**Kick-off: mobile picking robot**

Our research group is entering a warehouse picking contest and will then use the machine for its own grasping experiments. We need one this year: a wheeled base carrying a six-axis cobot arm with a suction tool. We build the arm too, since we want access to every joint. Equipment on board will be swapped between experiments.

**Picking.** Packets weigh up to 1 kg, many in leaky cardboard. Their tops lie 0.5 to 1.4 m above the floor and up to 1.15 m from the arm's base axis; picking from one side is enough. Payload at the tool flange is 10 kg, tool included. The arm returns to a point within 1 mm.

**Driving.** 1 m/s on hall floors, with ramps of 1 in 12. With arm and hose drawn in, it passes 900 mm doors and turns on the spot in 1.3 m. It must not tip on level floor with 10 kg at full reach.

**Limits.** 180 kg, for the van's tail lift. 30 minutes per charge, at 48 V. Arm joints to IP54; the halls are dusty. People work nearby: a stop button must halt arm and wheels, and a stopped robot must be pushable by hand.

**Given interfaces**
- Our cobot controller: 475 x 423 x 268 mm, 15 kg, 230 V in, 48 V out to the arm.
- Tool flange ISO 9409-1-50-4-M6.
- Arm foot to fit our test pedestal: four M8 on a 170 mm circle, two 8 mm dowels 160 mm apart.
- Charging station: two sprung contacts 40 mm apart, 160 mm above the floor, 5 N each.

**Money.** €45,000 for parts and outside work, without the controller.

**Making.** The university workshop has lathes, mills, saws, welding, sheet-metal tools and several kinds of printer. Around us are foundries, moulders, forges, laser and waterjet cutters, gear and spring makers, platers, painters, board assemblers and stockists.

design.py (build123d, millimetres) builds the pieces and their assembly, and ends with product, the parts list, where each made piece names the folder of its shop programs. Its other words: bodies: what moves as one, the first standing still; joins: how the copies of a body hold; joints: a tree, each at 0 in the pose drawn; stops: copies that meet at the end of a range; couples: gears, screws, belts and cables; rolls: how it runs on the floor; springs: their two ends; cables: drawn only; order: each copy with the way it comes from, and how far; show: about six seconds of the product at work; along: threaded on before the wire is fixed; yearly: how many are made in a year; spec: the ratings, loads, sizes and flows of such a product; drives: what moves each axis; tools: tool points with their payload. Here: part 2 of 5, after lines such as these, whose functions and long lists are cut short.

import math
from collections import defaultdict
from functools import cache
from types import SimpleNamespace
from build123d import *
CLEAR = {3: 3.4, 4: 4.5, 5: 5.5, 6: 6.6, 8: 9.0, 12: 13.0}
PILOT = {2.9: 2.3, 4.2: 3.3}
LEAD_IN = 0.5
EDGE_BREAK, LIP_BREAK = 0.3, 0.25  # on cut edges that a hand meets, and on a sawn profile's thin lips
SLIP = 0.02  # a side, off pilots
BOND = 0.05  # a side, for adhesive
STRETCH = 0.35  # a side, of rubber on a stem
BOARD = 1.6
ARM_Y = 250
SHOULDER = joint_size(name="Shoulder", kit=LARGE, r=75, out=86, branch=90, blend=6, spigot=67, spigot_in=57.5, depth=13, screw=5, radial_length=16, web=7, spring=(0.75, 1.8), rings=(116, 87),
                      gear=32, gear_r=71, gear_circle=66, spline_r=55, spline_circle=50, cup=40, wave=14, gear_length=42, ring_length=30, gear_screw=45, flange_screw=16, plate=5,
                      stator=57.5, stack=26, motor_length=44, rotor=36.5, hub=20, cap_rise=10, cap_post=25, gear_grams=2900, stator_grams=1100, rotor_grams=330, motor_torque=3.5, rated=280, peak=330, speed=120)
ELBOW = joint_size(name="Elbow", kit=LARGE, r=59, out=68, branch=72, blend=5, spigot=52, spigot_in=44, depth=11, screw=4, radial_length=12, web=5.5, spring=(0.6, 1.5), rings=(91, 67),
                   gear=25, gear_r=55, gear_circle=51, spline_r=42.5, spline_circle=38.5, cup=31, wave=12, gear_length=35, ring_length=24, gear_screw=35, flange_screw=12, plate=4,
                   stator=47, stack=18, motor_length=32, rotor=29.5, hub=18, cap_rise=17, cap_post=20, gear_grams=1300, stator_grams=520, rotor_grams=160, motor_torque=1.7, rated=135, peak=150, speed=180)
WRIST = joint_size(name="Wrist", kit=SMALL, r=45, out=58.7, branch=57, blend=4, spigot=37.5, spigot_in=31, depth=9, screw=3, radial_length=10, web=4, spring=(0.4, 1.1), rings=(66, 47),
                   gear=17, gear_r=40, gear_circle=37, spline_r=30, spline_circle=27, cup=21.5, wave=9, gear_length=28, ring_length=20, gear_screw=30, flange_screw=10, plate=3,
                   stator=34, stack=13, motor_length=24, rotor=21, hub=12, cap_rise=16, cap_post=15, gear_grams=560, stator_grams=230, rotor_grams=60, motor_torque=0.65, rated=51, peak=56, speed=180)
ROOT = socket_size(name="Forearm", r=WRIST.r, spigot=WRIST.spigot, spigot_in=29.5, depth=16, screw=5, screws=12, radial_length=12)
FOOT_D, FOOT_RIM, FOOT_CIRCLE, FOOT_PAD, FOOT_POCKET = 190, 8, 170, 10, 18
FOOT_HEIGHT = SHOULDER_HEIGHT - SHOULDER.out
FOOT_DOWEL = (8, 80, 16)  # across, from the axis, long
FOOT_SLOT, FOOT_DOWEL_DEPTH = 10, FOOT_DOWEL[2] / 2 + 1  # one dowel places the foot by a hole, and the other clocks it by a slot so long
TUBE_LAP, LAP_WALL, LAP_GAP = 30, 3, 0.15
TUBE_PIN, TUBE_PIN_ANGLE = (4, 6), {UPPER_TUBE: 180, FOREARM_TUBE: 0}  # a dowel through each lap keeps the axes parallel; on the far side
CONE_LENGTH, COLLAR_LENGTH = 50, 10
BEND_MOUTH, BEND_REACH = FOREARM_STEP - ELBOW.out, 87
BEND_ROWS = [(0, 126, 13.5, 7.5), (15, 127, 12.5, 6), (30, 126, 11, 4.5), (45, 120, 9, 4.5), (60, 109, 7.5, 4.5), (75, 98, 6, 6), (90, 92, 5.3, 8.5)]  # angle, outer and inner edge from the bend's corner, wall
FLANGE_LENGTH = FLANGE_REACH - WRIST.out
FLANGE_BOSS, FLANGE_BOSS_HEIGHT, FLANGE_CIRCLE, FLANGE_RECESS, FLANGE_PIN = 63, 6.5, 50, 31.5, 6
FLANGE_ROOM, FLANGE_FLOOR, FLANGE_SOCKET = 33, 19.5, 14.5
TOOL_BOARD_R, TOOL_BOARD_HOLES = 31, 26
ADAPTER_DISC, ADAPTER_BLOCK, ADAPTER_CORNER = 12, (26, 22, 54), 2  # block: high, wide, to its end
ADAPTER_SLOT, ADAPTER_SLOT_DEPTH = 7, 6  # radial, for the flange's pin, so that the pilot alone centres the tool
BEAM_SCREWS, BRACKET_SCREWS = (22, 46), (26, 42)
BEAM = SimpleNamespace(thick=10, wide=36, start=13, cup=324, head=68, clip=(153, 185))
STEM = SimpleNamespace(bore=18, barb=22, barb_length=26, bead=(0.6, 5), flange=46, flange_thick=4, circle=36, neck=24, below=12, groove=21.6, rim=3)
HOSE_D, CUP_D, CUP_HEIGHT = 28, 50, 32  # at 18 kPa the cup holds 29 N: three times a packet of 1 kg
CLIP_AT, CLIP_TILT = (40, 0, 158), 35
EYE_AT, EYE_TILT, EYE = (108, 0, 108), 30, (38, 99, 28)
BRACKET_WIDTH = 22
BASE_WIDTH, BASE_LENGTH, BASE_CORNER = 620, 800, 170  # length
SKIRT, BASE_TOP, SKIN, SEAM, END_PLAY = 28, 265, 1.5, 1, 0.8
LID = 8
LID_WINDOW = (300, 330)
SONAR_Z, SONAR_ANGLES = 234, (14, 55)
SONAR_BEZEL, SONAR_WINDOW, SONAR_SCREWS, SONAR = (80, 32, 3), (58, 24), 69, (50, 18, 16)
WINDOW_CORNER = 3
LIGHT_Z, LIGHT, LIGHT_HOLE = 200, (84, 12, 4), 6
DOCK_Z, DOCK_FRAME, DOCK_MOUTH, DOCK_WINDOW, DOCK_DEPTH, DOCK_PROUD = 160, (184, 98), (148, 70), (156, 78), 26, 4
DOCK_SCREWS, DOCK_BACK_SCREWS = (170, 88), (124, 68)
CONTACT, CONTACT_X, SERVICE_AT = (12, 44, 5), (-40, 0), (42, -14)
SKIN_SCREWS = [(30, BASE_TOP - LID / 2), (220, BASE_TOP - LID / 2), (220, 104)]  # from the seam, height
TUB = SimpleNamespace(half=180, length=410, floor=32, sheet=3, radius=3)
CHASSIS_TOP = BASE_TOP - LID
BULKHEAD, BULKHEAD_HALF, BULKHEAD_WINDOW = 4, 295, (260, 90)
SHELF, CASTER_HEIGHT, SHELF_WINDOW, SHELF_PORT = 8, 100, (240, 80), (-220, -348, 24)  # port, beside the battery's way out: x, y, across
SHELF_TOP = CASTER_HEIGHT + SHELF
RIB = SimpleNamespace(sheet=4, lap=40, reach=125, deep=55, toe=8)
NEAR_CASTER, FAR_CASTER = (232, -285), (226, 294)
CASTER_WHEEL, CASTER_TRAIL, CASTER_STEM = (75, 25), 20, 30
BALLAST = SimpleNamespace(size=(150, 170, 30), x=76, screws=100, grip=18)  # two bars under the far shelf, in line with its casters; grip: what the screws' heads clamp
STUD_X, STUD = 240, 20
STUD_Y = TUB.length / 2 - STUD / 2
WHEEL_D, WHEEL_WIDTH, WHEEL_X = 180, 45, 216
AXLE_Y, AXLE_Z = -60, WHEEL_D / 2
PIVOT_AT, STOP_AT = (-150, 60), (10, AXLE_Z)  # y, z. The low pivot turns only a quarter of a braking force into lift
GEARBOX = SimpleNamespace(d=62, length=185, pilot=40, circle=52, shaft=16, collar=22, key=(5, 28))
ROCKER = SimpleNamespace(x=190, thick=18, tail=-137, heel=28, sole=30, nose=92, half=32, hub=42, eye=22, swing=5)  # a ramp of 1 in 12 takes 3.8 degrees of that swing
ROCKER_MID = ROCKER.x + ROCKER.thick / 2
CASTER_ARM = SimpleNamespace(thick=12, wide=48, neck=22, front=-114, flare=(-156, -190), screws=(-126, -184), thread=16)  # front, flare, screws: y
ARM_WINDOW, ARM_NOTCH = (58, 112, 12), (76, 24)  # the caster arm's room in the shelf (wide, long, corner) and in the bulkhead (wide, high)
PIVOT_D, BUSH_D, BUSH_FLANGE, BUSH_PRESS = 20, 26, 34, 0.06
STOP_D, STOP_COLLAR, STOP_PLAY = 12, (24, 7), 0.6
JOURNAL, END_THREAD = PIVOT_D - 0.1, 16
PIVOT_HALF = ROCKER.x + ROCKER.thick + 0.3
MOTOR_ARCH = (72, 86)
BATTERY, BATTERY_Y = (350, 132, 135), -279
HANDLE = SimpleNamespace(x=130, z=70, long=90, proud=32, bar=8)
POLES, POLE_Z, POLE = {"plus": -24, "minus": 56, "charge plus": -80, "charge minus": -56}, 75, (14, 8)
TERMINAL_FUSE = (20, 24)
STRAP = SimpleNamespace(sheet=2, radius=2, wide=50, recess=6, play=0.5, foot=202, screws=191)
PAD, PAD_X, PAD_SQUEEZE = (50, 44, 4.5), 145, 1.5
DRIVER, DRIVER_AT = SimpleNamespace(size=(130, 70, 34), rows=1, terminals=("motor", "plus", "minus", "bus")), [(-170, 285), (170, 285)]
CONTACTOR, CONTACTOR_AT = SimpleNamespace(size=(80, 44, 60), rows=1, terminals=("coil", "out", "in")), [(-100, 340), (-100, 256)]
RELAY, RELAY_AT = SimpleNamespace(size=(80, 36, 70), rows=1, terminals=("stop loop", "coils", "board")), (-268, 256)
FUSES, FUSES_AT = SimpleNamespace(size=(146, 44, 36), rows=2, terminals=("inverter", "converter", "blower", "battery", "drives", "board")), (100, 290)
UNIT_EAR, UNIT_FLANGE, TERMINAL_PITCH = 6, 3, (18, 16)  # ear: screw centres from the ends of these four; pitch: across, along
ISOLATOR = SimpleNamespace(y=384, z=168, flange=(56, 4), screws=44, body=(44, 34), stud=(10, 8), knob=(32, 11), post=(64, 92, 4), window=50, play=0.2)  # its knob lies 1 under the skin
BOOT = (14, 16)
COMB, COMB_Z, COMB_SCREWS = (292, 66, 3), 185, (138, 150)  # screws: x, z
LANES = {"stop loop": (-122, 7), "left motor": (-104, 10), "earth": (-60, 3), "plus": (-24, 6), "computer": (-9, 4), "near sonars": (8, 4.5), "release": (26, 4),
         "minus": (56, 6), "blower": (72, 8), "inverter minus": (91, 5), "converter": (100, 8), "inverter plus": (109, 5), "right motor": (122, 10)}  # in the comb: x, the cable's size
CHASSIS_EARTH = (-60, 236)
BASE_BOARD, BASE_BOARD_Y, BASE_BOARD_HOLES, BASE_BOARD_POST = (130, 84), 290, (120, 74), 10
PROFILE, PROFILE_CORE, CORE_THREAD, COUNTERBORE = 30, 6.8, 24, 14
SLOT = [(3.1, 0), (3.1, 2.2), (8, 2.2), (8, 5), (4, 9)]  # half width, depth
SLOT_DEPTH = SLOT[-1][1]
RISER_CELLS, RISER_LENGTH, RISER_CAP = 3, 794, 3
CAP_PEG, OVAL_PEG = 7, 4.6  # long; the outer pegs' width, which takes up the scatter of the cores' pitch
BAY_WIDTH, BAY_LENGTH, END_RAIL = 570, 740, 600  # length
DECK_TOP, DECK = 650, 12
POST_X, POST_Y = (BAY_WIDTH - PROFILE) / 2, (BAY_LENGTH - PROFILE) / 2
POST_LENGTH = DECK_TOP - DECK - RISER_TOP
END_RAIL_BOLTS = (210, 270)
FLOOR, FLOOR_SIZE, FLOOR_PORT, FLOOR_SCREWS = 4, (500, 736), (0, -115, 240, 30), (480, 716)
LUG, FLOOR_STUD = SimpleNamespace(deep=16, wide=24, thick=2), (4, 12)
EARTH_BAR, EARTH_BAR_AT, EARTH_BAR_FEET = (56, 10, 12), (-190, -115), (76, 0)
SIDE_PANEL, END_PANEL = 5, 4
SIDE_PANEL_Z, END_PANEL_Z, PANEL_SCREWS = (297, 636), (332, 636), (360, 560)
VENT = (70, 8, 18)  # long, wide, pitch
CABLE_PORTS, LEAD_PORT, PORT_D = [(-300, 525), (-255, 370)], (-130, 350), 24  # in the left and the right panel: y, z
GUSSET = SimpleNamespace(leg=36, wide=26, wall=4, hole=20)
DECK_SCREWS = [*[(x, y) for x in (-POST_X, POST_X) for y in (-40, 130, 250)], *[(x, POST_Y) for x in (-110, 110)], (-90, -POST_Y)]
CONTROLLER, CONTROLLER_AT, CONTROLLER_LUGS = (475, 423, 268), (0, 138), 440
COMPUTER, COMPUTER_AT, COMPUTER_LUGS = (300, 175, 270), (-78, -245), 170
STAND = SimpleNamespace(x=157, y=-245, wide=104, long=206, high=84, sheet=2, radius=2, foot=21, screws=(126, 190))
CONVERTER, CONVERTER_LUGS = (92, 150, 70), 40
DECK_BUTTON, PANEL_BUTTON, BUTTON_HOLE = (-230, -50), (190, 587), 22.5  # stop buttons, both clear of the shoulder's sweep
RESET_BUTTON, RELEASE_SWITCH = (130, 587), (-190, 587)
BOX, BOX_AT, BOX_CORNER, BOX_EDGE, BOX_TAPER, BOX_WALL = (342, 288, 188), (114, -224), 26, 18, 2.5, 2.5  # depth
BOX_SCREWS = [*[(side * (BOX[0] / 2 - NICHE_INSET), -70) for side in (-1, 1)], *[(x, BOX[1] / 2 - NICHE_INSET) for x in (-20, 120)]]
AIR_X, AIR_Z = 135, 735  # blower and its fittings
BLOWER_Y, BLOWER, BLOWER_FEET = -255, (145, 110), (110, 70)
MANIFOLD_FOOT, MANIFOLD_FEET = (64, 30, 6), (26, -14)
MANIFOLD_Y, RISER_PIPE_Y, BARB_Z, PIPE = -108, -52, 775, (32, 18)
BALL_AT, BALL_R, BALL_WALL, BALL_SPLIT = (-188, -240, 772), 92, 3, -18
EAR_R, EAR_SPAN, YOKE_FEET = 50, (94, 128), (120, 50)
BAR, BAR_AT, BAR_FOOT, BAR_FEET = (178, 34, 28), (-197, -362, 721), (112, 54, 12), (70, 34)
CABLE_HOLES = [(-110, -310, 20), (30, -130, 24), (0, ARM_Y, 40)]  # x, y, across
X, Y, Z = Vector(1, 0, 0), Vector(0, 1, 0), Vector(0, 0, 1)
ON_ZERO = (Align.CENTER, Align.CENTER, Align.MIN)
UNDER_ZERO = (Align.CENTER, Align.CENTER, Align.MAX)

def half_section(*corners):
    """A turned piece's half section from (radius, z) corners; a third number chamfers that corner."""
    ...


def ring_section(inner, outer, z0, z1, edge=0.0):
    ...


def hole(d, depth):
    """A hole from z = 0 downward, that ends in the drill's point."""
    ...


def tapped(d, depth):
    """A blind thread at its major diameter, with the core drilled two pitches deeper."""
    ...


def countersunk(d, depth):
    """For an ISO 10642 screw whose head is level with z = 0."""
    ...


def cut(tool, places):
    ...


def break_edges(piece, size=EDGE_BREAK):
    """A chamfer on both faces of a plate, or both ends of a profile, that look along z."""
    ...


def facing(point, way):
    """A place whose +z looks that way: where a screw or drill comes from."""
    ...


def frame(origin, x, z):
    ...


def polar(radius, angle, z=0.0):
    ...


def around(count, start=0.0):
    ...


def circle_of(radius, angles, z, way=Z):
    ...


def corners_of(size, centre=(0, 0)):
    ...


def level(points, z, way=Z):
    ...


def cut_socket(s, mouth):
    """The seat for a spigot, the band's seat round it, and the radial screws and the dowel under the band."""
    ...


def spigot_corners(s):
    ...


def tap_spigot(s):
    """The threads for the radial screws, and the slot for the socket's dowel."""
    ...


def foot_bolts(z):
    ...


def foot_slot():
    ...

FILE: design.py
def make_foot():
    s = SHOULDER
    with BuildPart() as foot:
        revolve(half_section((s.spigot - 2, 0, LEAD_IN), (FOOT_D / 2, 0, LEAD_IN), (FOOT_D / 2, FOOT_RIM), (s.r, FOOT_HEIGHT - s.depth), (s.band_seat, FOOT_HEIGHT - s.depth), (s.band_seat, FOOT_HEIGHT), (s.spigot - 2, FOOT_HEIGHT)), Axis.Z)
        cut_socket(s, Pos(0, 0, FOOT_HEIGHT))
        cut(Solid.make_cylinder(FOOT_POCKET / 2, FOOT_HEIGHT), foot_bolts(FOOT_PAD))
        cut(hole(8.5, FOOT_PAD), foot_bolts(FOOT_PAD))
        cut(hole(FOOT_DOWEL[0] + SLIP, FOOT_DOWEL_DEPTH), circle_of(FOOT_DOWEL[1], [0], 0, -Z))
        extrude(foot_slot(), amount=FOOT_DOWEL_DEPTH, mode=Mode.SUBTRACT)
    return foot.part


def tube_pins(tube, *levels):
    return [facing(polar(tube[0] / 2, TUBE_PIN_ANGLE[tube], z), polar(1, TUBE_PIN_ANGLE[tube])) for z in levels]


def make_tube_end(s, tube, length):
    """A spigot for a joint's branch, and a lap that is bonded and pinned in the tube."""
    d, wall = tube
    lap, tip = d / 2 - wall - LAP_GAP, length + TUBE_LAP
    if length > COLLAR_LENGTH:
        outside = [(s.r - 0.5, 5), (s.r - 10, 13), (d / 2 + 4, 28), (d / 2 + 1.5, length, EDGE_BREAK)]
        inside = [(lap - LAP_WALL, length - 8), (s.spigot_in, 10)]
    else:
        outside = [(s.r - 0.5, length - 4), (d / 2 + 0.3, length)]
        inside = [(lap - LAP_WALL, length - 2), (s.spigot_in, 2)]
    with BuildPart() as end:
        revolve(half_section(*spigot_corners(s), (s.r - 0.5, 0, 0.3), *outside, (lap, length), (lap, tip, 1), (lap - LAP_WALL, tip, LEAD_IN), *inside), Axis.Z)
        tap_spigot(s)
        cut(hole(TUBE_PIN[0], TUBE_PIN[1] + 1), tube_pins(tube, length + TUBE_LAP / 2))
    return end.part


def make_tube(tube, length):
    d, wall = tube
    with BuildPart() as pipe:
        revolve(ring_section(d / 2 - wall, d / 2, 0, length, 0.4), Axis.Z)
        cut(hole(TUBE_PIN[0], wall + 1), tube_pins(tube, TUBE_LAP / 2, length - TUBE_LAP / 2))
    return pipe.part


BEND_MOUTHS = ((ELBOW, frame((0, 0, -BEND_MOUTH), X, -Z)), (ROOT, frame((BEND_REACH, 0, 0), Z, X)))


def bend_loft(hollow):
    """Circles that fan round the inside corner of the forearm's elbow."""
    corner = Vector(BEND_REACH - ROOT.depth, 0, ELBOW.depth - BEND_MOUTH)
    ends = {0: (corner.X + ELBOW.neck, corner.X - ELBOW.neck), 90: (ROOT.neck - corner.Z, -ROOT.neck - corner.Z)}
    sections = []
    for angle, outer, inner, wall in BEND_ROWS:
        outer, inner = ends.get(angle, (outer + 2, inner))
        outward = (-X).rotate(Axis.Y, angle)
        plane = Plane(origin=corner + outward * (outer + inner) / 2, x_dir=-outward, z_dir=Z.rotate(Axis.Y, angle))
        sections.append(Wire.make_circle((outer - inner) / 2 - hollow * wall, plane))
    return Solid.make_loft(sections)


def bend_body(stock=0.0):
    with BuildPart() as body:
        add(bend_loft(False))
        for s, mouth in BEND_MOUTHS:
            add(mouth * Pos(0, 0, -s.depth) * Solid.make_cylinder(s.band_seat + stock / 2, s.depth + stock))
    return body.part


def bend_room(beyond=1.0):
    with BuildPart() as room:
        add(bend_loft(True))
        for s, mouth in BEND_MOUTHS:
            add(mouth * Pos(0, 0, -s.depth) * Solid.make_cylinder(s.spigot - 2, s.depth + beyond))
    return room.part


def make_forearm_elbow():
    with BuildPart() as elbow:
        add(bend_body())
        add(bend_room(), mode=Mode.SUBTRACT)
        for s, mouth in BEND_MOUTHS:
            cut_socket(s, mouth)
    return elbow.part


def make_tool_flange():
    """z = 0 is the mouth of its socket; the tool's face looks toward -z."""
    s, face = WRIST, -FLANGE_LENGTH
    with BuildPart() as flange:
        revolve(half_section((0, face + 6), (FLANGE_RECESS / 2, face + 6), (FLANGE_RECESS / 2, face, LEAD_IN), (FLANGE_BOSS / 2, face, LEAD_IN), (FLANGE_BOSS / 2, face + FLANGE_BOSS_HEIGHT),
                             (s.r - 0.5, face + FLANGE_BOSS_HEIGHT, 3), (s.r - 0.5, 0), (FLANGE_ROOM, 0), (FLANGE_ROOM, -FLANGE_FLOOR), (21, -FLANGE_FLOOR), (21, -FLANGE_FLOOR - 2.5), (0, -FLANGE_FLOOR - 2.5)), Axis.Z)
        cut_socket(s, Pos())
        cut(tapped(6, 9), circle_of(FLANGE_CIRCLE / 2, around(4, 45), face, -Z))
        cut(hole(FLANGE_PIN, 7), circle_of(FLANGE_CIRCLE / 2, [0], face, -Z))
        cut(tapped(3, 6), circle_of(TOOL_BOARD_HOLES, around(2, 90), -FLANGE_FLOOR))
        cut(hole(8, s.r - FLANGE_ROOM), [facing((s.r - 0.5, 0, -FLANGE_SOCKET), X)])
    return flange.part


def make_tool_board():
    with BuildPart() as board:
        with BuildSketch():
            Circle(TOOL_BOARD_R)
            with PolarLocations(TOOL_BOARD_HOLES, 2, 90):
                Circle(1.6, mode=Mode.SUBTRACT)
        extrude(amount=BOARD)
    return board.part


def make_tool_socket():
    with BuildPart() as socket:
        revolve(half_section((0, -8), (4, -8), (4, 0), (5.5, 0), (5.5, 3), (4.5, 3), (4.5, 12), (5.5, 12), (5.5, 23, 1), (0, 23)), Axis.Z)
    return socket.part


def make_cable_tie(d):
    """Round a tube and the camera's cable, which lies on its +x side."""
    with BuildPart() as tie:
        with BuildSketch():
            for grow, mode in ((1.2, Mode.ADD), (0, Mode.SUBTRACT)):
                r, cable = d / 2 + grow, 3.2 + grow
                turn = math.degrees(math.acos((r - cable) / (d / 2 + 3.2)))
                with BuildSketch(mode=mode):
                    Circle(r)
                    with Locations((d / 2 + 3.2, 0)):
                        Circle(cable)
                    Polygon(polar(r, -turn), X * (d / 2 + 3.2) + polar(cable, -turn), X * (d / 2 + 3.2) + polar(cable, turn), polar(r, turn), align=None)
        extrude(amount=2.4, both=True)
    return tie.part


# ================================================================ Suction tool
def adapter_slot():
    with BuildSketch(mode=Mode.PRIVATE) as slot:
        with Locations((FLANGE_CIRCLE / 2, 0)):
            SlotOverall(ADAPTER_SLOT, FLANGE_PIN + SLIP)
    return slot.sketch


def make_tool_adapter():
    high, wide, end = ADAPTER_BLOCK
    with BuildPart() as adapter:
        revolve(half_section((0, -4), (FLANGE_RECESS / 2 - SLIP, -4, LEAD_IN), (FLANGE_RECESS / 2 - SLIP, 0), (FLANGE_BOSS / 2, 0), (FLANGE_BOSS / 2, ADAPTER_DISC), (0, ADAPTER_DISC)), Axis.Z)
        with BuildSketch(Plane.XY.offset(ADAPTER_DISC)):
            RectangleRounded(high, wide, ADAPTER_CORNER)
        extrude(amount=end - ADAPTER_DISC)
        with Locations((0, 0, ADAPTER_DISC)), PolarLocations(FLANGE_CIRCLE / 2, 4, 45):
            CounterBoreHole(CLEAR[6] / 2, 5.5, 4 + 2.5)
        extrude(adapter_slot(), amount=ADAPTER_SLOT_DEPTH, mode=Mode.SUBTRACT)
        cut(tapped(6, 12), [facing((-high / 2, 0, z), -X) for z in BEAM_SCREWS])
        cut(tapped(4, 7), [facing((high / 2, 0, z), X) for z in BRACKET_SCREWS])
    return adapter.part


def make_tool_beam():
    """Flat, x along the tool."""
    with BuildPart() as beam:
        with BuildSketch() as outline:
            with Locations((BEAM.start, 0)):
                Rectangle(BEAM.cup - BEAM.start, BEAM.wide, align=(Align.MIN, Align.CENTER))
            with Locations((BEAM.cup, 0)):
                Circle(BEAM.head / 2)
            fillet(outline.vertices().filter_by_position(Axis.X, 0, BEAM.cup), 6)
            with Locations((BEAM.cup, 0)):
                Circle(STEM.neck / 2 + 0.3, mode=Mode.SUBTRACT)
        extrude(amount=BEAM.thick)
        break_edges(beam)
        with Locations([(x, 0) for x in BEAM_SCREWS]):
            Hole(CLEAR[6] / 2)
        with Locations([(x, 0) for x in BEAM.clip], [Vector(BEAM.cup, 0) + polar(STEM.circle / 2, angle) for angle in around(3)]):
            Hole(2)
    return beam.part


def barb_corners(foot):
    """A bead for 22 mm hose, from its foot to its tip."""
    r, tip, (proud, long) = STEM.barb / 2, foot + STEM.barb_length, STEM.bead
    return [(r, foot), (r, tip - long), (r + proud, tip - long), (r + proud, tip - long + 1), (r - proud, tip)]


def make_suction_stem():
    """z = 0 lies on the beam; the cup's neck sits in the groove below it."""
    tip, low = STEM.flange_thick + STEM.barb_length, -BEAM.thick - STEM.below
    with BuildPart() as stem:
        revolve(half_section((STEM.bore / 2, low, 0.3), (STEM.neck / 2, low, 0.8), (STEM.neck / 2, low + STEM.rim), (STEM.groove / 2, low + STEM.rim), (STEM.groove / 2, -BEAM.thick), (STEM.neck / 2, -BEAM.thick),
                             (STEM.neck / 2, 0), (STEM.flange / 2, 0, 0.3), (STEM.flange / 2, STEM.flange_thick, LEAD_IN), *barb_corners(STEM.flange_thick), (STEM.bore / 2, tip)), Axis.Z)
        with PolarLocations(STEM.circle / 2, 3):
            Hole(CLEAR[4] / 2)
    return stem.part


def make_suction_cup():
    r, neck, throat, ledge = CUP_D / 2, STEM.neck / 2 - STRETCH, STEM.groove / 2 - STRETCH, STEM.rim - STEM.below + 0.5
    folds = [(neck + 4, -STEM.below), (r - 2, -STEM.below - 5), (neck + 4, -STEM.below - 10), (r, -CUP_HEIGHT)]
    with BuildPart() as cup:
        revolve(half_section((throat, 0), (neck + 4, 0), *folds, *[(x - 2.5, z) for x, z in folds[:0:-1]], (neck, -STEM.below - 1), (neck, ledge), (throat, ledge)), Axis.Z)
    return cup.part


def make_hose_cuff():
    with BuildPart() as cuff:
        revolve(ring_section(STEM.barb / 2 - STRETCH, HOSE_D / 2, 0, STEM.barb_length), Axis.Z)
    return cuff.part


def make_worm_clip():
    """DIN 3017, 9 wide, drawn tight on a cuff."""
    r = HOSE_D / 2 - 0.3
    with BuildPart() as clip:
        Cylinder(r + 0.7, 9, align=ON_ZERO)
        with Locations((0, r, 0)):
            Box(18, 8, 9, align=(Align.CENTER, Align.MIN, Align.MIN))
        Cylinder(r, 9, align=ON_ZERO, mode=Mode.SUBTRACT)
    return clip.part


CLIP_RING = Pos(CLIP_AT) * Rot(0, CLIP_TILT, 0)
EYE_PLACE = Pos(EYE_AT) * Rot(0, -EYE_TILT, 0)


def make_hose_clip():
    foot = -ADAPTER_BLOCK[0] / 2
    with BuildPart() as clip:
        with Locations((foot, 0, sum(BEAM.clip) / 2)):
            Box(4, 16, BEAM.clip[1] - BEAM.clip[0] + 12, align=(Align.MIN, Align.CENTER, Align.CENTER))
            Box(CLIP_AT[0] - foot - 12, 12, 10, align=(Align.MIN, Align.CENTER, Align.CENTER))
        with Locations(CLIP_RING):
            Cylinder(HOSE_D / 2 + 5, 16)
            Cylinder(HOSE_D / 2 + 2, 40, mode=Mode.SUBTRACT)
        cut(hole(CLEAR[4], 4), [facing((foot + 4, 0, z), X) for z in BEAM.clip])
    return clip.part


def eye_screws():
    return [EYE_PLACE * facing((6, y, -EYE[2] / 2 - 5), -Z) for y in (-22.5, 22.5)]


def make_camera_bracket():
    foot, heel, toe = ADAPTER_BLOCK[0] / 2, ADAPTER_DISC + 1, ADAPTER_BLOCK[2]
    knee = (EYE_PLACE * Pos(-EYE[0] / 2 - 3, 0, -EYE[2] / 2 - 2.5)).position
    with BuildPart() as bracket:
        with BuildSketch(Plane.XZ):
            Polygon((foot, heel), (44, heel + 2), (knee.X + 3, knee.Z - 6), (knee.X - 2, knee.Z + 8), (foot + 28, knee.Z - 8), (foot, toe), align=None)
            Polygon((foot + 5, heel + 7), (38, heel + 7), (knee.X - 16, knee.Z - 20), (foot + 27, knee.Z - 20), (foot + 5, toe - 3), align=None, mode=Mode.SUBTRACT)
        extrude(amount=BRACKET_WIDTH / 2, both=True)
        with Locations(EYE_PLACE * Pos(-3, 0, -EYE[2] / 2)):
            Box(EYE[0] + 6, 60, 5, align=UNDER_ZERO)
        with Locations(EYE_PLACE * Pos(-EYE[0] / 2 - 0.3, 0, -EYE[2] / 2 - 5)):
            Box(5.7, 60, EYE[2], align=(Align.MAX, Align.CENTER, Align.MIN))
        cut(hole(CLEAR[3], 5), eye_screws())
        for z in BRACKET_SCREWS:
            cut(hole(CLEAR[4], 5), [facing((foot + 5, 0, z), X)])
            cut(Solid.make_cylinder(4, 60), [facing((foot + 5, 0, z), X)])
    return bracket.part


def make_tool_camera():
    """Looks along +z."""
    with BuildPart() as camera:
        with BuildSketch(Plane.XY.offset(-EYE[2] / 2)):
            RectangleRounded(EYE[0], EYE[1], 12)
        extrude(amount=EYE[2])
        with Locations([(0, y, EYE[2] / 2) for y in (-32, -12, 10, 32)]):
            Hole(5, 1.5)
        cut(hole(3, 6), [facing((6, y, -EYE[2] / 2), -Z) for y in (-22.5, 22.5)])
    return camera.part


SIZES = {s.name: s for s in (SHOULDER, ELBOW, WRIST)}


# ================================================================ Base: outside
CORNER_X, CORNER_Y = BASE_WIDTH / 2 - BASE_CORNER, BASE_LENGTH / 2 - BASE_CORNER


def on_skin(angle, z):
    """A place on the near shell, so many degrees round its corner: +z looks out and +y up."""
    outward = polar(1, angle - 90)
    centre = Vector(math.copysign(CORNER_X, angle) if angle else 0, -CORNER_Y, z)
    return frame(centre + outward * BASE_CORNER, Z.cross(outward), outward)


def round_corner(across):
    """From a place on the shell's corner to one that lies so far round it."""
    return Pos(0, 0, -BASE_CORNER) * Rot(0, math.degrees(across / BASE_CORNER), 0) * Pos(0, 0, BASE_CORNER)


SONARS = [0, *[side * angle for angle in SONAR_ANGLES for side in (-1, 1)]]
LIGHTS = [side * SONAR_ANGLES[1] for side in (-1, 1)]


def sonar_screws(curved):
    return [round_corner(x) if curved else Pos(x, 0, 0) for x in (-SONAR_SCREWS / 2, SONAR_SCREWS / 2)]


def skin_screws(inset):
    return [facing((side * (BASE_WIDTH / 2 - inset), -y, z), X * side) for side in (-1, 1) for y, z in SKIN_SCREWS]


def plate_plan():
    """Inside the shells, with play at the ends."""
    return RectangleRounded(BASE_WIDTH - 2 * SKIN, BASE_LENGTH - 2 * SKIN - 2 * END_PLAY, BASE_CORNER - SKIN)


def window(size):
    with BuildPart() as tool:
        with BuildSketch():
            RectangleRounded(*size, WINDOW_CORNER)
        extrude(amount=8, both=True)
    return tool.part


def make_shell(dock):
    """Half of the blue skin."""
    with BuildPart() as shell:
        with BuildSketch(Plane.XY.offset(SKIRT)):
            RectangleRounded(BASE_WIDTH, BASE_LENGTH, BASE_CORNER)
            RectangleRounded(BASE_WIDTH - 2 * SKIN, BASE_LENGTH - 2 * SKIN, BASE_CORNER - SKIN, mode=Mode.SUBTRACT)
            with Locations((0, -SEAM / 2)):
                Rectangle(2 * BASE_WIDTH, BASE_LENGTH, align=(Align.CENTER, Align.MIN), mode=Mode.SUBTRACT)
        extrude(amount=BASE_TOP - SKIRT)
        rims = shell.faces().filter_by(Axis.Z).edges().filter_by(lambda edge: edge.length > 2 * SKIN)
        chamfer(rims + shell.edges().filter_by(Axis.Z).group_by(Axis.Y)[-1], EDGE_BREAK)
        cut(window(SONAR_WINDOW), [on_skin(angle, SONAR_Z) for angle in SONARS])
        cut(hole(PILOT[2.9], 3), [on_skin(angle, SONAR_Z) * place for angle in SONARS for place in sonar_screws(angle)])
        cut(hole(LIGHT_HOLE, 3), [on_skin(angle, LIGHT_Z) for angle in LIGHTS])
        cut(hole(CLEAR[4], 3), skin_screws(0))
        if dock:
            cut(window(DOCK_WINDOW), [on_skin(0, DOCK_Z)])
            cut(hole(PILOT[2.9], 3), [on_skin(0, DOCK_Z) * place for place in level(corners_of(DOCK_SCREWS), 0)])
        else:
            cut(hole(ISOLATOR.window, 3), [on_skin(0, ISOLATOR.z)])
            chamfer(shell.edges().filter_by(GeomType.CIRCLE).filter_by(lambda edge: math.isclose(edge.radius, ISOLATOR.window / 2)), EDGE_BREAK)
    return shell.part


def corner_band(inner, outer):
    return Solid.revolve(ring_section(BASE_CORNER + inner, BASE_CORNER + outer, -50, 50).rotate(Axis.Z, 60), 60, Axis.Z).moved(Pos(0, 0, -BASE_CORNER) * Rot(90, 0, 0))


def make_sonar_bezel(curved):
    wide, high, proud = SONAR_BEZEL
    with BuildPart() as bezel:
        with BuildSketch(Plane.XY.offset(-10 if curved else 0)):
            RectangleRounded(wide, high, 12)
        extrude(amount=proud + (11 if curved else 0))
        if curved:
            add(corner_band(0, proud), mode=Mode.INTERSECT)
        with BuildSketch(Plane.XY.offset(0 if curved else 1)):
            RectangleRounded(SONAR_WINDOW[0] - 1.5, SONAR_WINDOW[1] - 1, 3)
        extrude(amount=-SONAR[2])
        with Locations((0, 0, -1)):
            Box(SONAR[0] + 0.2, SONAR[1] + 0.2, 2 * SONAR[2], align=UNDER_ZERO, mode=Mode.SUBTRACT)
        cut(hole(17, 6), level([(-13, 0), (13, 0)], proud))
        cut(hole(3.2, proud + 1), [place * Pos(0, 0, proud) for place in sonar_screws(curved)])
    return bezel.part


def make_sonar():
    with BuildPart() as sonar:
        with Locations((0, 0, -1)):
            Box(*SONAR, align=UNDER_ZERO)
        with Locations((-13, 0, -1), (13, 0, -1)):
            Cylinder(8, 2.5, align=ON_ZERO)
    return sonar.part


def make_light_strip():
    """Its leads leave through a moulded sleeve, which lines the shell's hole."""
    with BuildPart() as strip:
        with BuildSketch():
            RectangleRounded(*LIGHT[:2], 3)
        extrude(amount=12, both=True)
        add(corner_band(0, LIGHT[2]), mode=Mode.INTERSECT)
        Cylinder(LIGHT_HOLE / 2 - 0.3, 2 * LIGHT[2] - 2)
    return strip.part


def make_dock_frame():
    back = (DOCK_MOUTH[0] - 8, DOCK_MOUTH[1] - 14)
    with BuildPart() as dock:
        with BuildSketch():
            RectangleRounded(*DOCK_FRAME, 4)
        extrude(amount=DOCK_PROUD)
        with BuildSketch():
            RectangleRounded(DOCK_WINDOW[0] - 1, DOCK_WINDOW[1] - 1, 3)
        extrude(amount=-DOCK_DEPTH)
        with BuildSketch(Plane.XY.offset(DOCK_PROUD)):
            RectangleRounded(*DOCK_MOUTH, 2)
        with BuildSketch(Plane.XY.offset(-DOCK_DEPTH)):
            RectangleRounded(*back, 2)
        loft(mode=Mode.SUBTRACT)
        cut(hole(3.2, DOCK_PROUD), level(corners_of(DOCK_SCREWS), DOCK_PROUD))
        cut(hole(PILOT[2.9], 10), level(corners_of(DOCK_BACK_SCREWS), -DOCK_DEPTH, -Z))
    return dock.part


def contact_screws():
    return [(x, y) for x in CONTACT_X for y in (-14, 14)]


def make_dock_plate():
    with BuildPart() as plate:
        with BuildSketch():
            RectangleRounded(DOCK_WINDOW[0] - 1, DOCK_WINDOW[1] - 1, 3)
            with Locations(corners_of(DOCK_BACK_SCREWS)):
                Circle(1.6, mode=Mode.SUBTRACT)
            with Locations(contact_screws()):
                Circle(CLEAR[4] / 2, mode=Mode.SUBTRACT)
            with Locations(SERVICE_AT):
                Circle(CLEAR[12] / 2, mode=Mode.SUBTRACT)
        extrude(amount=3)
    return plate.part


def make_dock_contact():
    with BuildPart() as contact:
        with BuildSketch():
            RectangleRounded(*CONTACT[:2], 2)
        extrude(amount=CONTACT[2])
        with Locations((0, -14), (0, 14)):
            Hole(2)
    return contact.part


def make_service_socket():
    with BuildPart() as socket:
        with BuildSketch():
            RectangleRounded(34, 22, 4)
        extrude(amount=14)
        Cylinder(6, 16, align=UNDER_ZERO)
        with Locations((0, 0, 14)):
            Box(22, 10, 8, align=UNDER_ZERO, mode=Mode.SUBTRACT)
    return socket.part

def make_top_plate():
    """Closed over both shelves; its window lies over the motors, under the bay's floor."""
    with BuildPart() as plate:
        with BuildSketch(Plane.XY.offset(CHASSIS_TOP)):
            plate_plan()
            RectangleRounded(*LID_WINDOW, 30, mode=Mode.SUBTRACT)
            with Locations(corners_of((2 * STUD_X, 2 * STUD_Y))):
                Circle(CLEAR[8] / 2, mode=Mode.SUBTRACT)
        extrude(amount=LID)
        break_edges(plate)
        cut(tapped(4, 10), [Rot(0, 0, turn) * place for turn in (0, 180) for place in skin_screws(SKIN) if place.position.Z > CHASSIS_TOP])
    return plate.part


def unit_screws(unit, centre):
    return [(centre[0], centre[1] + side * (unit.size[0] / 2 - UNIT_EAR)) for side in (-1, 1)]


SHELF_UNITS = [*[("Wheel driver", DRIVER, at) for at in DRIVER_AT], *[("Contactor", CONTACTOR, at) for at in CONTACTOR_AT], ("Safety relay", RELAY, RELAY_AT), ("Fuse block", FUSES, FUSES_AT)]
STRAP_SCREWS = [(side * STRAP.screws, BATTERY_Y) for side in (-1, 1)]
BALLAST_SCREWS = corners_of((2 * BALLAST.x, BALLAST.screws), (0, FAR_CASTER[1]))


def channel(points, sheet, radius, length):
    """A bent piece from its middle line in x and z, so long in y."""
    with BuildSketch(Plane.XZ) as section:
        with BuildLine():
            FilletPolyline(points, radius=radius + sheet / 2)
        trace(line_width=sheet)
    return extrude(section.sketch, amount=length / 2, both=True, mode=Mode.PRIVATE)


def tub_line():
    wall, bottom = TUB.half - TUB.sheet / 2, TUB.floor + TUB.sheet / 2
    return [(-wall, CHASSIS_TOP), (-wall, bottom), (wall, bottom), (wall, CHASSIS_TOP)]


def make_tub():
    with BuildPart() as tub:
        add(channel(tub_line(), TUB.sheet, TUB.radius, TUB.length))
        chamfer([edge for face in tub.faces().filter_by(Axis.Y) for edge in face.edges() if edge.center().Z < CHASSIS_TOP - 1], EDGE_BREAK)
        with BuildSketch(Plane.YZ):
            with Locations((AXLE_Y, AXLE_Z)):
                SlotOverall(MOTOR_ARCH[1], MOTOR_ARCH[0], rotation=90)
            with Locations(PIVOT_AT):
                Circle(PIVOT_D / 2 + 0.1)
            with Locations(STOP_AT):
                Circle(STOP_D / 2 - 0.9)
            with Locations((60, 200)):
                RectangleRounded(190, 60, 20)
        extrude(amount=TUB.half, both=True, mode=Mode.SUBTRACT)
    return tub.part


def make_bulkhead(notched):
    """Flat: y is the height. The far one carries the cable comb, and the near one is notched for the caster arms."""
    high = CHASSIS_TOP - CASTER_HEIGHT - SHELF
    with BuildPart() as bulkhead:
        with BuildSketch():
            Rectangle(2 * BULKHEAD_HALF, high, align=(Align.CENTER, Align.MIN))
            with Locations((0, high / 2)):
                RectangleRounded(*BULKHEAD_WINDOW, 20, mode=Mode.SUBTRACT)
            if notched:
                with GridLocations(2 * NEAR_CASTER[0] + ARM_WINDOW[0] - ARM_NOTCH[0], 0, 2, 1):
                    RectangleRounded(ARM_NOTCH[0], 2 * ARM_NOTCH[1], 6, mode=Mode.SUBTRACT)
        extrude(amount=BULKHEAD)
        if not notched:
            with Locations([(side * COMB_SCREWS[0], COMB_SCREWS[1] - SHELF_TOP) for side in (-1, 1)]):
                Hole(2)
    return bulkhead.part


def make_cable_comb():
    """Flat: y is the height. Each cable is squeezed through a throat into its eye, which grips it."""
    wide, high, thick = COMB
    with BuildPart() as comb:
        with BuildSketch():
            with Locations((0, COMB_Z + 7)):
                RectangleRounded(wide, high, 3, align=(Align.CENTER, Align.MAX))
            for x, d in LANES.values():
                with Locations((x, COMB_Z)):
                    Circle(d / 2, mode=Mode.SUBTRACT)
                    Rectangle(0.75 * d, high, align=(Align.CENTER, Align.MIN), mode=Mode.SUBTRACT)
            with Locations([(side * COMB_SCREWS[0], COMB_SCREWS[1]) for side in (-1, 1)]):
                Circle(CLEAR[4] / 2, mode=Mode.SUBTRACT)
        extrude(amount=thick)
    return comb.part


def make_shelf_rib():
    """Flat; its origin is where the tub's end meets the shelf's underside."""
    with BuildPart() as rib:
        with BuildSketch():
            Polygon((-RIB.lap, 0), (-RIB.lap, -RIB.deep), (0, -RIB.deep), (RIB.reach, -RIB.toe), (RIB.reach, 0), align=None)
        extrude(amount=RIB.sheet)
    return rib.part


def make_switch_post():
    """Flat, with the switch at its origin."""
    wide, high, thick = ISOLATOR.post
    with BuildPart() as post:
        with BuildSketch():
            with Locations((0, SHELF_TOP - ISOLATOR.z)):
                Rectangle(wide, high, align=(Align.CENTER, Align.MIN))
            Circle(ISOLATOR.body[0] / 2 + 0.5, mode=Mode.SUBTRACT)
        extrude(amount=thick)
        with GridLocations(ISOLATOR.screws, ISOLATOR.screws, 2, 2):
            Hole(2)
    return post.part


def shelf_blank(end):
    """At the near (-1) or the far (1) end."""
    with BuildPart() as shelf:
        with BuildSketch(Plane.XY.offset(CASTER_HEIGHT)):
            plate_plan()
            with Locations((0, end * (TUB.length - BASE_LENGTH) / 2)):
                Rectangle(2 * BASE_WIDTH, BASE_LENGTH, mode=Mode.SUBTRACT)
        extrude(amount=SHELF)
        cut(tapped(4, 10), [Rot(0, 0, 180 * (end > 0)) * place for place in skin_screws(SKIN) if place.position.Z < CHASSIS_TOP])
    return shelf.part


def make_battery_shelf():
    with BuildPart() as shelf:
        add(shelf_blank(-1))
        with BuildSketch(Plane.XY.offset(CASTER_HEIGHT)):
            with Locations((0, BATTERY_Y)):
                RectangleRounded(*SHELF_WINDOW, 20)
            with Locations(SHELF_PORT[:2]):
                Circle(SHELF_PORT[2] / 2)
            with Locations((0, -TUB.length / 2)), GridLocations(2 * NEAR_CASTER[0], 0, 2, 1):
                RectangleRounded(ARM_WINDOW[0], 2 * ARM_WINDOW[1], ARM_WINDOW[2])
        extrude(amount=SHELF, mode=Mode.SUBTRACT)
        break_edges(shelf)
        cut(hole(5, SHELF), level(STRAP_SCREWS, SHELF_TOP))
    return shelf.part


def make_board_shelf():
    with BuildPart() as shelf:
        add(shelf_blank(1))
        with Locations((0, FAR_CASTER[1])), GridLocations(2 * FAR_CASTER[0], 0, 2, 1):
            Hole(CLEAR[12] / 2)
        cut(hole(3, SHELF), level(corners_of(BASE_BOARD_HOLES, (0, BASE_BOARD_Y)), SHELF_TOP))
        cut(hole(8, SHELF), level(BALLAST_SCREWS, SHELF_TOP))
        cut(hole(4, SHELF), level([CHASSIS_EARTH, *[point for _, unit, centre in SHELF_UNITS for point in unit_screws(unit, centre)]], SHELF_TOP))
    return shelf.part


def make_chassis_stud():
    with BuildPart() as stud:
        Box(STUD, STUD, 60, align=UNDER_ZERO)
        cut(tapped(8, 22), [Pos()])
    return stud.part


def make_pivot_bar():
    r, journal = PIVOT_D / 2, JOURNAL / 2
    with BuildPart() as bar:
        revolve(half_section((0, 0), (r, 0), (r, TUB.half), (journal, TUB.half), (journal, PIVOT_HALF, LEAD_IN), (0, PIVOT_HALF)), Axis.Z)
        mirror(about=Plane.XY)
        cut(tapped(6, END_THREAD), [facing(Z * side * PIVOT_HALF, Z * side) for side in (-1, 1)])
    return bar.part


def make_stop_pin():
    """Its collar spreads a kerb's knock over the tub's wall."""
    tip, (collar, thick) = ROCKER.x + ROCKER.thick - TUB.half - 2, STOP_COLLAR
    with BuildPart() as pin:
        revolve(half_section((0, -TUB.sheet - 2), (STOP_D / 2 - 1, -TUB.sheet - 2, LEAD_IN), (STOP_D / 2 - 1, 0), (collar / 2, 0), (collar / 2, thick, LEAD_IN), (STOP_D / 2, thick),
                             (STOP_D / 2, tip, LEAD_IN), (0, tip)), Axis.Z)
    return pin.part


def make_ballast():
    """Sawn flat bar; z = 0 is its top, and the screws' heads lie in pockets below."""
    screws = corners_of((0, BALLAST.screws))
    with BuildPart() as ballast:
        Box(*BALLAST.size, align=UNDER_ZERO)
        break_edges(ballast)
        cut(hole(CLEAR[8], BALLAST.size[2]), level(screws, 0))
        cut(Solid.make_cylinder(COUNTERBORE / 2, BALLAST.size[2]), level(screws, -BALLAST.grip, -Z))
    return ballast.part


def make_rocker():
    """Flat, with the axle at its origin and x toward the stop; the caster arm is screwed on its tail."""
    r, axle, seat = ROCKER, Vector(AXLE_Y, AXLE_Z), CASTER_HEIGHT - AXLE_Z
    pivot, arm = Vector(PIVOT_AT) - axle, Vector(STOP_AT) - Vector(PIVOT_AT)
    half = r.swing - math.degrees((STOP_PLAY - 0.05) / arm.length)
    with BuildPart() as rocker:
        with BuildSketch() as outline:
            Polygon((r.tail, seat), (r.tail, seat - r.heel), (pivot.X - r.sole / 2, pivot.Y - r.eye), (pivot.X + r.sole / 2, pivot.Y - r.eye), (r.nose, -r.half), (r.nose, r.half), (0, r.half), (0, seat), align=None)
            Circle(r.hub)
            fillet(outline.vertices().filter_by(lambda corner: abs(corner.X) > r.hub), 4)
            fillet(outline.vertices().filter_by(lambda corner: abs(corner.X) < r.hub), 12)
            with BuildLine(mode=Mode.PRIVATE) as swing:
                CenterArc(pivot, arm.length, arm.get_angle(X) - half, 2 * half)
            SlotArc(swing.edge(), STOP_D + 2 * STOP_PLAY, mode=Mode.SUBTRACT)
        extrude(amount=r.thick)
        Hole(GEARBOX.pilot / 2)
        with Locations(pivot):
            Hole(BUSH_D / 2)
        with PolarLocations(GEARBOX.circle / 2, 4, 45):
            Hole(CLEAR[5] / 2)
        cut(tapped(8, CASTER_ARM.thread), [facing((y - AXLE_Y, seat, r.thick / 2), Y) for y in CASTER_ARM.screws])
    return rocker.part


def make_caster_arm():
    """Flat, in the robot's plan, for its right side; the left one is turned over."""
    a, (x, y), tail = CASTER_ARM, NEAR_CASTER, AXLE_Y + ROCKER.tail
    inner, outer, neck = x - a.wide / 2, x + a.wide / 2, ROCKER.x + a.neck
    with BuildPart() as arm:
        with BuildSketch() as outline:
            Polygon((ROCKER.x, a.front), (ROCKER.x, tail), (inner, tail), (inner, y), (outer, y), (outer, a.flare[1]), (neck, a.flare[0]), (neck, a.front), align=None)
            fillet(outline.vertices().filter_by_position(Axis.Y, tail - 1, 0), 5)
            with Locations(NEAR_CASTER):
                Circle(a.wide / 2)
        extrude(amount=a.thick)
        with Locations(NEAR_CASTER):
            Hole(CLEAR[12] / 2)
        with Locations([(ROCKER_MID, y) for y in a.screws]):
            Hole(CLEAR[8] / 2)
    return arm.part


def make_rocker_bush():
    """Its wide chamfer clears the pivot bar's weld."""
    flange, r = TUB.half + 0.3 - ROCKER.x, (BUSH_D + BUSH_PRESS) / 2
    with BuildPart() as bush:
        revolve(half_section((PIVOT_D / 2, flange, 4.5), (BUSH_FLANGE / 2, flange, LEAD_IN), (BUSH_FLANGE / 2, 0), (r, 0), (r, ROCKER.thick, LEAD_IN), (PIVOT_D / 2, ROCKER.thick, LEAD_IN)), Axis.Z)
    return bush.part


def make_gearmotor():
    """z = 0 is the gearbox's face; motor, brake and encoder lie behind it."""
    g = GEARBOX
    with BuildPart() as motor:
        revolve(half_section((0, -g.length), (27, -g.length, 2), (27, 30 - g.length), (30, 30 - g.length), (30, -70), (g.d / 2, -70), (g.d / 2, 0, LEAD_IN), (g.pilot / 2 - SLIP, 0), (g.pilot / 2 - SLIP, 5, LEAD_IN),
                             (g.collar / 2 + 0.05, 5), (g.collar / 2 + 0.05, -25), (0, -25)), Axis.Z)
        cut(hole(5, 10), circle_of(g.circle / 2, around(4, 45), 0))
    return motor.part


def wheel_key_place():
    return Pos(GEARBOX.shaft / 2 - 3, 0, WHEEL_X - ROCKER.x + WHEEL_WIDTH / 2)


def make_wheel_key():
    """ISO 773, 5 x 5."""
    with BuildPart() as key:
        with BuildSketch(Plane.YZ):
            SlotOverall(*GEARBOX.key[::-1], rotation=90)
        extrude(amount=GEARBOX.key[0])
    return key.part


def make_gearmotor_shaft():
    g, shoulder = GEARBOX, WHEEL_X - ROCKER.x
    tip = shoulder + WHEEL_WIDTH - 1
    with BuildPart() as shaft:
        revolve(half_section((0, -24.9), (g.collar / 2, -24.9), (g.collar / 2, shoulder), (g.shaft / 2 - 0.01, shoulder), (g.shaft / 2 - 0.01, tip, LEAD_IN), (0, tip)), Axis.Z)
        cut(make_wheel_key(), [wheel_key_place()])
        cut(hole(6, 16), [Pos(0, 0, tip)])
    return shaft.part


def make_drive_wheel():
    r, w, bore = WHEEL_D / 2, WHEEL_WIDTH, GEARBOX.shaft / 2
    with BuildPart() as wheel:
        revolve(half_section((bore, 0, LEAD_IN), (18, 0), (22, 17), (r - 22, 17), (r - 18, 0), (r, 0, 4), (r, w, 4), (r - 18, w), (r - 22, w - 17), (22, w - 17), (18, w), (bore, w, LEAD_IN)), Axis.Z)
        Box(bore + 2.3, GEARBOX.key[0] + 0.03, w, align=(Align.MIN, Align.CENTER, Align.MIN), mode=Mode.SUBTRACT)
    return wheel.part


def make_caster_stem():
    with BuildPart() as stem:
        revolve(half_section((0, -17), (10, -17), (10, -8), (25, -8, 1), (25, 0), (6, 0), (6, CASTER_STEM, 1), (0, CASTER_STEM)), Axis.Z)
    return stem.part


CASTER_AXLE = Vector(0, -CASTER_TRAIL, CASTER_WHEEL[0] / 2 - CASTER_HEIGHT)


def make_caster_fork():
    half = CASTER_WHEEL[1] / 2 + 0.2
    with BuildPart() as fork:
        revolve(half_section((0, -20), (24, -20), (24, -8.05), (10.05, -8.05), (10.05, -17.05), (0, -17.05)), Axis.Z)
        with BuildSketch(Plane.YZ.offset(half), Plane.YZ.offset(-half - 3)):
            Polygon((-18, -19), (CASTER_AXLE.Y - 11, CASTER_AXLE.Z), (CASTER_AXLE.Y + 9, CASTER_AXLE.Z - 6), (18, -19), align=None)
            with Locations((CASTER_AXLE.Y, CASTER_AXLE.Z)):
                Circle(11.5)
        extrude(amount=3)
        with Locations(CASTER_AXLE):
            Cylinder(5, 2 * half + 10, rotation=(0, 90, 0))
    return fork.part


def make_caster_wheel():
    d, w = CASTER_WHEEL
    with BuildPart() as wheel:
        revolve(half_section((5.05, -w / 2), (d / 2, -w / 2, 3), (d / 2, w / 2, 3), (5.05, w / 2)), Axis.Z)
    return wheel.part


def make_battery():
    with BuildPart() as battery:
        Box(*BATTERY, align=ON_ZERO)
        fillet(battery.edges().filter_by(Axis.Y), 4)
        with Locations((0, 0, BATTERY[2])):
            Box(BATTERY[0], STRAP.wide + 0.6, STRAP.recess, align=UNDER_ZERO, mode=Mode.SUBTRACT)
        add([pole_place(name) * Solid.make_cylinder(POLE[0] / 2, POLE[1]).moved(Pos(0, 0, -POLE[1])) for name in POLES])
        cut(hole(8, 12), [pole_place("plus")])
        with BuildSketch(Plane.YZ.offset(-HANDLE.x), Plane.YZ.offset(HANDLE.x)):
            with Locations((-BATTERY[1] / 2, HANDLE.z)):
                RectangleRounded(2 * HANDLE.proud, HANDLE.long, 2 * HANDLE.bar)
                RectangleRounded(2 * (HANDLE.proud - HANDLE.bar), HANDLE.long - 2 * HANDLE.bar, HANDLE.bar, mode=Mode.SUBTRACT)
        extrude(amount=HANDLE.bar / 2, both=True)
    return battery.part


def pole_place(name):
    """The face of one of the battery's poles."""
    return facing((POLES[name], BATTERY[1] / 2 + POLE[1], POLE_Z), Y)


def make_terminal_fuse():
    wide, long = TERMINAL_FUSE
    with BuildPart() as fuse:
        Box(wide, wide, long, align=ON_ZERO)
        Cylinder(4, 10, align=UNDER_ZERO)
    return fuse.part


def make_block(size):
    """A pad or strip of rubber."""
    with BuildPart() as block:
        Box(*size, align=ON_ZERO)
    return block.part


def strap_line():
    side, top, foot = BATTERY[0] / 2 + STRAP.play + STRAP.sheet / 2, BATTERY[2] - STRAP.recess + PAD[2] - PAD_SQUEEZE + STRAP.sheet / 2, STRAP.sheet / 2
    return [(-STRAP.foot, foot), (-side, foot), (-side, top), (side, top), (side, foot), (STRAP.foot, foot)]


def make_battery_strap():
    with BuildPart() as strap:
        add(channel(strap_line(), STRAP.sheet, STRAP.radius, STRAP.wide))
        cut(hole(CLEAR[5], STRAP.sheet), level([(x, 0) for x, _ in STRAP_SCREWS], STRAP.sheet))
    return strap.part


def make_shelf_unit(unit):
    """A case on a flange with two holes, and its terminals on top."""
    long, wide, high = unit.size
    with BuildPart() as body:
        Box(wide, long, UNIT_FLANGE, align=ON_ZERO)
        Box(wide - 2, long - 4 * UNIT_EAR, high - 6, align=ON_ZERO)
        with Locations((0, 0, high - 6)), GridLocations(*TERMINAL_PITCH, unit.rows, len(unit.terminals)):
            Box(12, 12, 6, align=ON_ZERO)
        with Locations(unit_screws(unit, (0, 0))):
            Hole(CLEAR[4] / 2)
    return body.part


def isolator_spindle(play):
    return Solid.revolve(half_section((0, 0), (4 + play, 0), (4 + play, play - 5), (6 + play, play - 5), (6 + play, -8 - play), (0, -8 - play)), 360, Axis.Z)


def make_isolator():
    """z = 0 is the back of its flange."""
    i = ISOLATOR
    with BuildPart() as switch:
        with BuildSketch():
            RectangleRounded(i.flange[0], i.flange[0], 5)
        extrude(amount=i.flange[1])
        Cylinder(i.body[0] / 2, i.body[1], align=UNDER_ZERO)
        with Locations([(side * i.stud[0], 0, -i.body[1]) for side in (-1, 1)]):
            Cylinder(4, i.stud[1], align=UNDER_ZERO)
        with GridLocations(i.screws, i.screws, 2, 2):
            Hole(CLEAR[4] / 2)
        cut(isolator_spindle(i.play), [Pos(0, 0, i.flange[1])])
    return switch.part


def make_isolator_knob():
    d, high = ISOLATOR.knob
    with BuildPart() as knob:
        Cylinder(d / 2, 2, align=ON_ZERO)
        add(isolator_spindle(0))
        with BuildSketch():
            SlotOverall(d - 2, 8, rotation=90)
        extrude(amount=high)
    return knob.part


def make_terminal_boot():
    """Stretched over a stud of the main switch and its cable's lug."""
    (d, long), stud, cable = BOOT, 4 - STRETCH, LANES["plus"][1] / 2
    with BuildPart() as boot:
        revolve(half_section((stud, 0), (d / 2, 0), (d / 2, long, 2), (cable, long), (cable, ISOLATOR.stud[1]), (stud, ISOLATOR.stud[1])), Axis.Z)
    return boot.part


def make_base_board():
    with BuildPart() as board:
        with BuildSketch():
            RectangleRounded(*BASE_BOARD, 3)
            with Locations(corners_of(BASE_BOARD_HOLES)):
                Circle(1.6, mode=Mode.SUBTRACT)
        extrude(amount=BOARD)
    return board.part


# ================================================================ Bay
def cell_centres(cells):
    return [(k - (cells - 1) / 2) * PROFILE for k in range(cells)]


def profile_outline(cells):
    """30-series T-slot profile with 6.2 slots, counterclockwise; a third number rounds that corner."""
    points, half = [], (cells * PROFILE / 2, PROFILE / 2)
    slot = [(-x, depth) for x, depth in SLOT] + SLOT[::-1]
    for side in range(4):
        along, out = half[side % 2], half[1 - side % 2]
        edge = [(centre + x, depth - out) for centre in cell_centres(1 if side % 2 else cells) for x, depth in slot] + [(along, -out, 2)]
        for x, y, *radius in edge:
            point = Vector(x, y).rotate(Axis.Z, 90 * side)
            points.append((round(point.X, 3), round(point.Y, 3), *radius))
    return points


def profile_voids(cells):
    web = [(5, -12.8), (5, -9), (9, -4.5), (9, 4.5), (5, 9), (5, 12.8)]
    return [[(x + PROFILE / 2 + u, v) for u, v in web + [(-u, -v) for u, v in web]] for x in cell_centres(cells)[:-1]]


def profile_bar(cells, length):
    with BuildPart() as bar:
        with BuildSketch() as section:
            Polygon([point[:2] for point in profile_outline(cells)], align=None)
            fillet([corner for corner in section.vertices() if abs(corner.X) > cells * PROFILE / 2 - 0.01 and abs(corner.Y) > PROFILE / 2 - 0.01], 2)
            for void in profile_voids(cells):
                Polygon(void, align=None, mode=Mode.SUBTRACT)
            with Locations([(x, 0) for x in cell_centres(cells)]):
                Circle(PROFILE_CORE / 2, mode=Mode.SUBTRACT)
        extrude(amount=length / 2, both=True)
    return bar.part


# Bolt holes across the profiles: their size, their places in x and z, and the face that takes the heads
RISER_HOLES = [(CLEAR[8], corners_of((0, 2 * STUD_Y)), 1), (CLEAR[8], corners_of((0, 2 * POST_Y), (PROFILE, 0)), -1)]
END_RAIL_HOLES = [(CLEAR[6], [(0, side * x) for x in END_RAIL_BOLTS for side in (-1, 1)], 1)]
POST_HOLES = [(CLEAR[8], [(0, (POST_LENGTH - PROFILE) / 2)], 1)]


def cross_holes(rows):
    """Counterbored to the slot's floor, so that the heads bear on the core and not on the lips."""
    for d, points, face in rows:
        mouths = [facing((x, face * PROFILE / 2, z), Y * face) for x, z in points]
        cut(hole(d, PROFILE), mouths)
        cut(Solid.make_cylinder(COUNTERBORE / 2, PROFILE), [mouth * Pos(0, 0, -SLOT_DEPTH) for mouth in mouths])


def tap_core(z, way):
    cut(Solid.make_cylinder(4, CORE_THREAD), [facing((0, 0, z), way)])


def make_riser():
    with BuildPart() as riser:
        add(profile_bar(RISER_CELLS, RISER_LENGTH))
        cross_holes(RISER_HOLES)
    return riser.part


def make_riser_cap():
    with BuildPart() as cap:
        with BuildSketch():
            RectangleRounded(RISER_CELLS * PROFILE, PROFILE, 2)
        extrude(amount=RISER_CAP)
        with BuildSketch():
            peg = Circle(PROFILE_CORE / 2 - 2 * BOND)
            with Locations([(x, 0) for x in cell_centres(RISER_CELLS) if x]):
                Ellipse(OVAL_PEG / 2, peg.radius)
        extrude(amount=-CAP_PEG)
    return cap.part


def make_end_rail():
    with BuildPart() as rail:
        add(profile_bar(1, END_RAIL))
        break_edges(rail, LIP_BREAK)
        cross_holes(END_RAIL_HOLES)
    return rail.part


def make_post():
    with BuildPart() as post:
        add(profile_bar(1, POST_LENGTH))
        cross_holes(POST_HOLES)
        tap_core(-POST_LENGTH / 2, Z)
    return post.part


def make_side_rail():
    length = BAY_LENGTH - 2 * PROFILE
    with BuildPart() as rail:
        add(profile_bar(1, length))
        for side in (-1, 1):
            tap_core(side * length / 2, Z * -side)
    return rail.part


def make_cross_rail():
    with BuildPart() as rail:
        add(profile_bar(1, BAY_WIDTH - 2 * PROFILE))
    return rail.part


def make_gusset():
    """Its legs lie along +x and +z."""
    g = GUSSET
    with BuildPart() as gusset:
        with BuildSketch(Plane.XZ):
            Polygon((0, 0), (g.leg, 0), (g.leg, g.wall), (g.wall, g.leg), (0, g.leg), align=None)
        extrude(amount=g.wide / 2, both=True)
        with Locations((g.wall, 0, g.wall)):
            Box(g.leg, g.wide - 6, g.leg, align=(Align.MIN, Align.CENTER, Align.MIN), mode=Mode.SUBTRACT)
        cut(hole(CLEAR[6], g.wall), gusset_screws(g.wall))
    return gusset.part


def gusset_screws(lift):
    return [frame((GUSSET.hole, 0, lift), X, Z), frame((lift, 0, GUSSET.hole), Z, X)]


def lug_holes(size, span, centre=(0, 0)):
    """In the lugs on a unit's near and far face."""
    return corners_of((span, size[1] + LUG.deep), centre)


UNIT_STUDS = [*lug_holes(CONTROLLER, CONTROLLER_LUGS, CONTROLLER_AT), *lug_holes(COMPUTER, COMPUTER_LUGS, COMPUTER_AT), *lug_holes(CONVERTER, CONVERTER_LUGS, (STAND.x, STAND.y)), *corners_of(EARTH_BAR_FEET, EARTH_BAR_AT)]
STAND_FEET = corners_of(STAND.screws, (STAND.x, STAND.y))


def make_bay_floor():
    with BuildPart() as floor:
        with BuildSketch():
            RectangleRounded(*FLOOR_SIZE, 3)
            with Locations(FLOOR_PORT[:2]):
                SlotOverall(*FLOOR_PORT[2:], mode=Mode.SUBTRACT)
            with Locations(corners_of(FLOOR_SCREWS)):
                Circle(CLEAR[6] / 2, mode=Mode.SUBTRACT)
        extrude(amount=FLOOR)
        with Locations(UNIT_STUDS + STAND_FEET):
            Hole(FLOOR_STUD[0] / 2)
    return floor.part


def make_port_trim():
    """Lines the floor's port; z = 0 is the floor's top."""
    long, wide = FLOOR_PORT[2:]
    with BuildPart() as trim:
        for grow, amount in ((8, 2), (-0.2, -FLOOR - 1)):
            with BuildSketch():
                SlotOverall(long + grow, wide + grow)
                SlotOverall(long - 4, wide - 4, mode=Mode.SUBTRACT)
            extrude(amount=amount)
    return trim.part


def make_earth_bar():
    with BuildPart() as bar:
        Box(*EARTH_BAR, align=ON_ZERO)
        Box(EARTH_BAR_FEET[0] + EARTH_BAR[1], EARTH_BAR[1], LUG.thick, align=ON_ZERO)
        with Locations(corners_of(EARTH_BAR_FEET)):
            Hole(CLEAR[4] / 2)
    return bar.part


def vents(centre, columns, rows):
    with Locations(centre), GridLocations(VENT[0] + 14, VENT[2], columns, rows):
        SlotOverall(*VENT[:2], mode=Mode.SUBTRACT)


SIDE_PANEL_HOLES = [(end * POST_Y, z) for end in (-1, 1) for z in PANEL_SCREWS]
END_PANEL_HOLES = [(side * POST_X, z) for side in (-1, 1) for z in PANEL_SCREWS]


def make_side_panel(ports=(), notch=None):
    """Screwed on the posts, flat: y is the height. The notch lets it come off past the leads."""
    foot, top = SIDE_PANEL_Z
    with BuildPart() as panel:
        with BuildSketch():
            with Locations((0, (foot + top) / 2)):
                RectangleRounded(BAY_LENGTH, top - foot, 4)
            with Locations(SIDE_PANEL_HOLES):
                Circle(CLEAR[6] / 2, mode=Mode.SUBTRACT)
            vents((CONTROLLER_AT[1], 450), 3, 7)
            for port in ports:
                with Locations(port):
                    Circle(PORT_D / 2, mode=Mode.SUBTRACT)
            if notch:
                SlotCenterPoint((notch[0], foot), notch, PORT_D, mode=Mode.SUBTRACT)
        extrude(amount=SIDE_PANEL)
    return panel.part


def make_end_panel():
    with BuildPart() as panel:
        with BuildSketch():
            with Locations((0, sum(END_PANEL_Z) / 2)):
                RectangleRounded(BAY_WIDTH, END_PANEL_Z[1] - END_PANEL_Z[0], 4)
            with Locations(END_PANEL_HOLES):
                Circle(CLEAR[6] / 2, mode=Mode.SUBTRACT)
            with Locations(PANEL_BUTTON, RESET_BUTTON, RELEASE_SWITCH):
                Circle(BUTTON_HOLE / 2, mode=Mode.SUBTRACT)
            vents((0, 450), 4, 7)
        extrude(amount=END_PANEL)
    return panel.part


BOX_FEET = [(BOX_AT[0] + x, BOX_AT[1] + y) for x, y in BOX_SCREWS]
BLOWER_SCREWS = corners_of(BLOWER_FEET, (AIR_X, BLOWER_Y))
MANIFOLD_SCREWS = [(AIR_X + side * MANIFOLD_FEET[0], MANIFOLD_Y + MANIFOLD_FEET[1]) for side in (-1, 1)]
YOKE_SCREWS = corners_of(YOKE_FEET, (BALL_AT[0] + 10, BALL_AT[1]))
BAR_SCREWS = corners_of((BAR_FEET[0], 0), (BAR_AT[0], BAR_AT[1] + BAR_FEET[1]))
UNDER_DECK = [*YOKE_SCREWS, *BLOWER_SCREWS, *BAR_SCREWS]
DECK_EARTH = (EARTH_BAR_AT[0] + 6, EARTH_BAR_AT[1])
FOOT_PLACE = Pos(0, ARM_Y, DECK_TOP)


def make_deck():
    with BuildPart() as deck:
        with BuildSketch(Plane.XY.offset(DECK_TOP - DECK)):
            RectangleRounded(BAY_WIDTH, BAY_LENGTH, 3)
            for x, y, d in [*CABLE_HOLES, (*DECK_BUTTON, BUTTON_HOLE)]:
                with Locations((x, y)):
                    Circle(d / 2, mode=Mode.SUBTRACT)
        extrude(amount=DECK)
        break_edges(deck)
        cut(countersunk(6, DECK), level(DECK_SCREWS, DECK_TOP))
        cut(hole(CLEAR[4], DECK), level(UNDER_DECK, DECK_TOP))
        cut(tapped(4, 8.5), level(BOX_FEET + MANIFOLD_SCREWS, DECK_TOP) + level([DECK_EARTH], DECK_TOP - DECK, -Z))
        cut(hole(8, DECK), [FOOT_PLACE * place for place in foot_bolts(0)])
        cut(hole(FOOT_DOWEL[0], FOOT_DOWEL[2] / 2), [FOOT_PLACE * place for place in circle_of(FOOT_DOWEL[1], around(2), 0)])
    return deck.part


def stand_line():
    side, top, foot = (STAND.wide - STAND.sheet) / 2, STAND.high - STAND.sheet / 2, STAND.sheet / 2
    return [(-side - STAND.foot, foot), (-side, foot), (-side, top), (side, top), (side, foot), (side + STAND.foot, foot)]
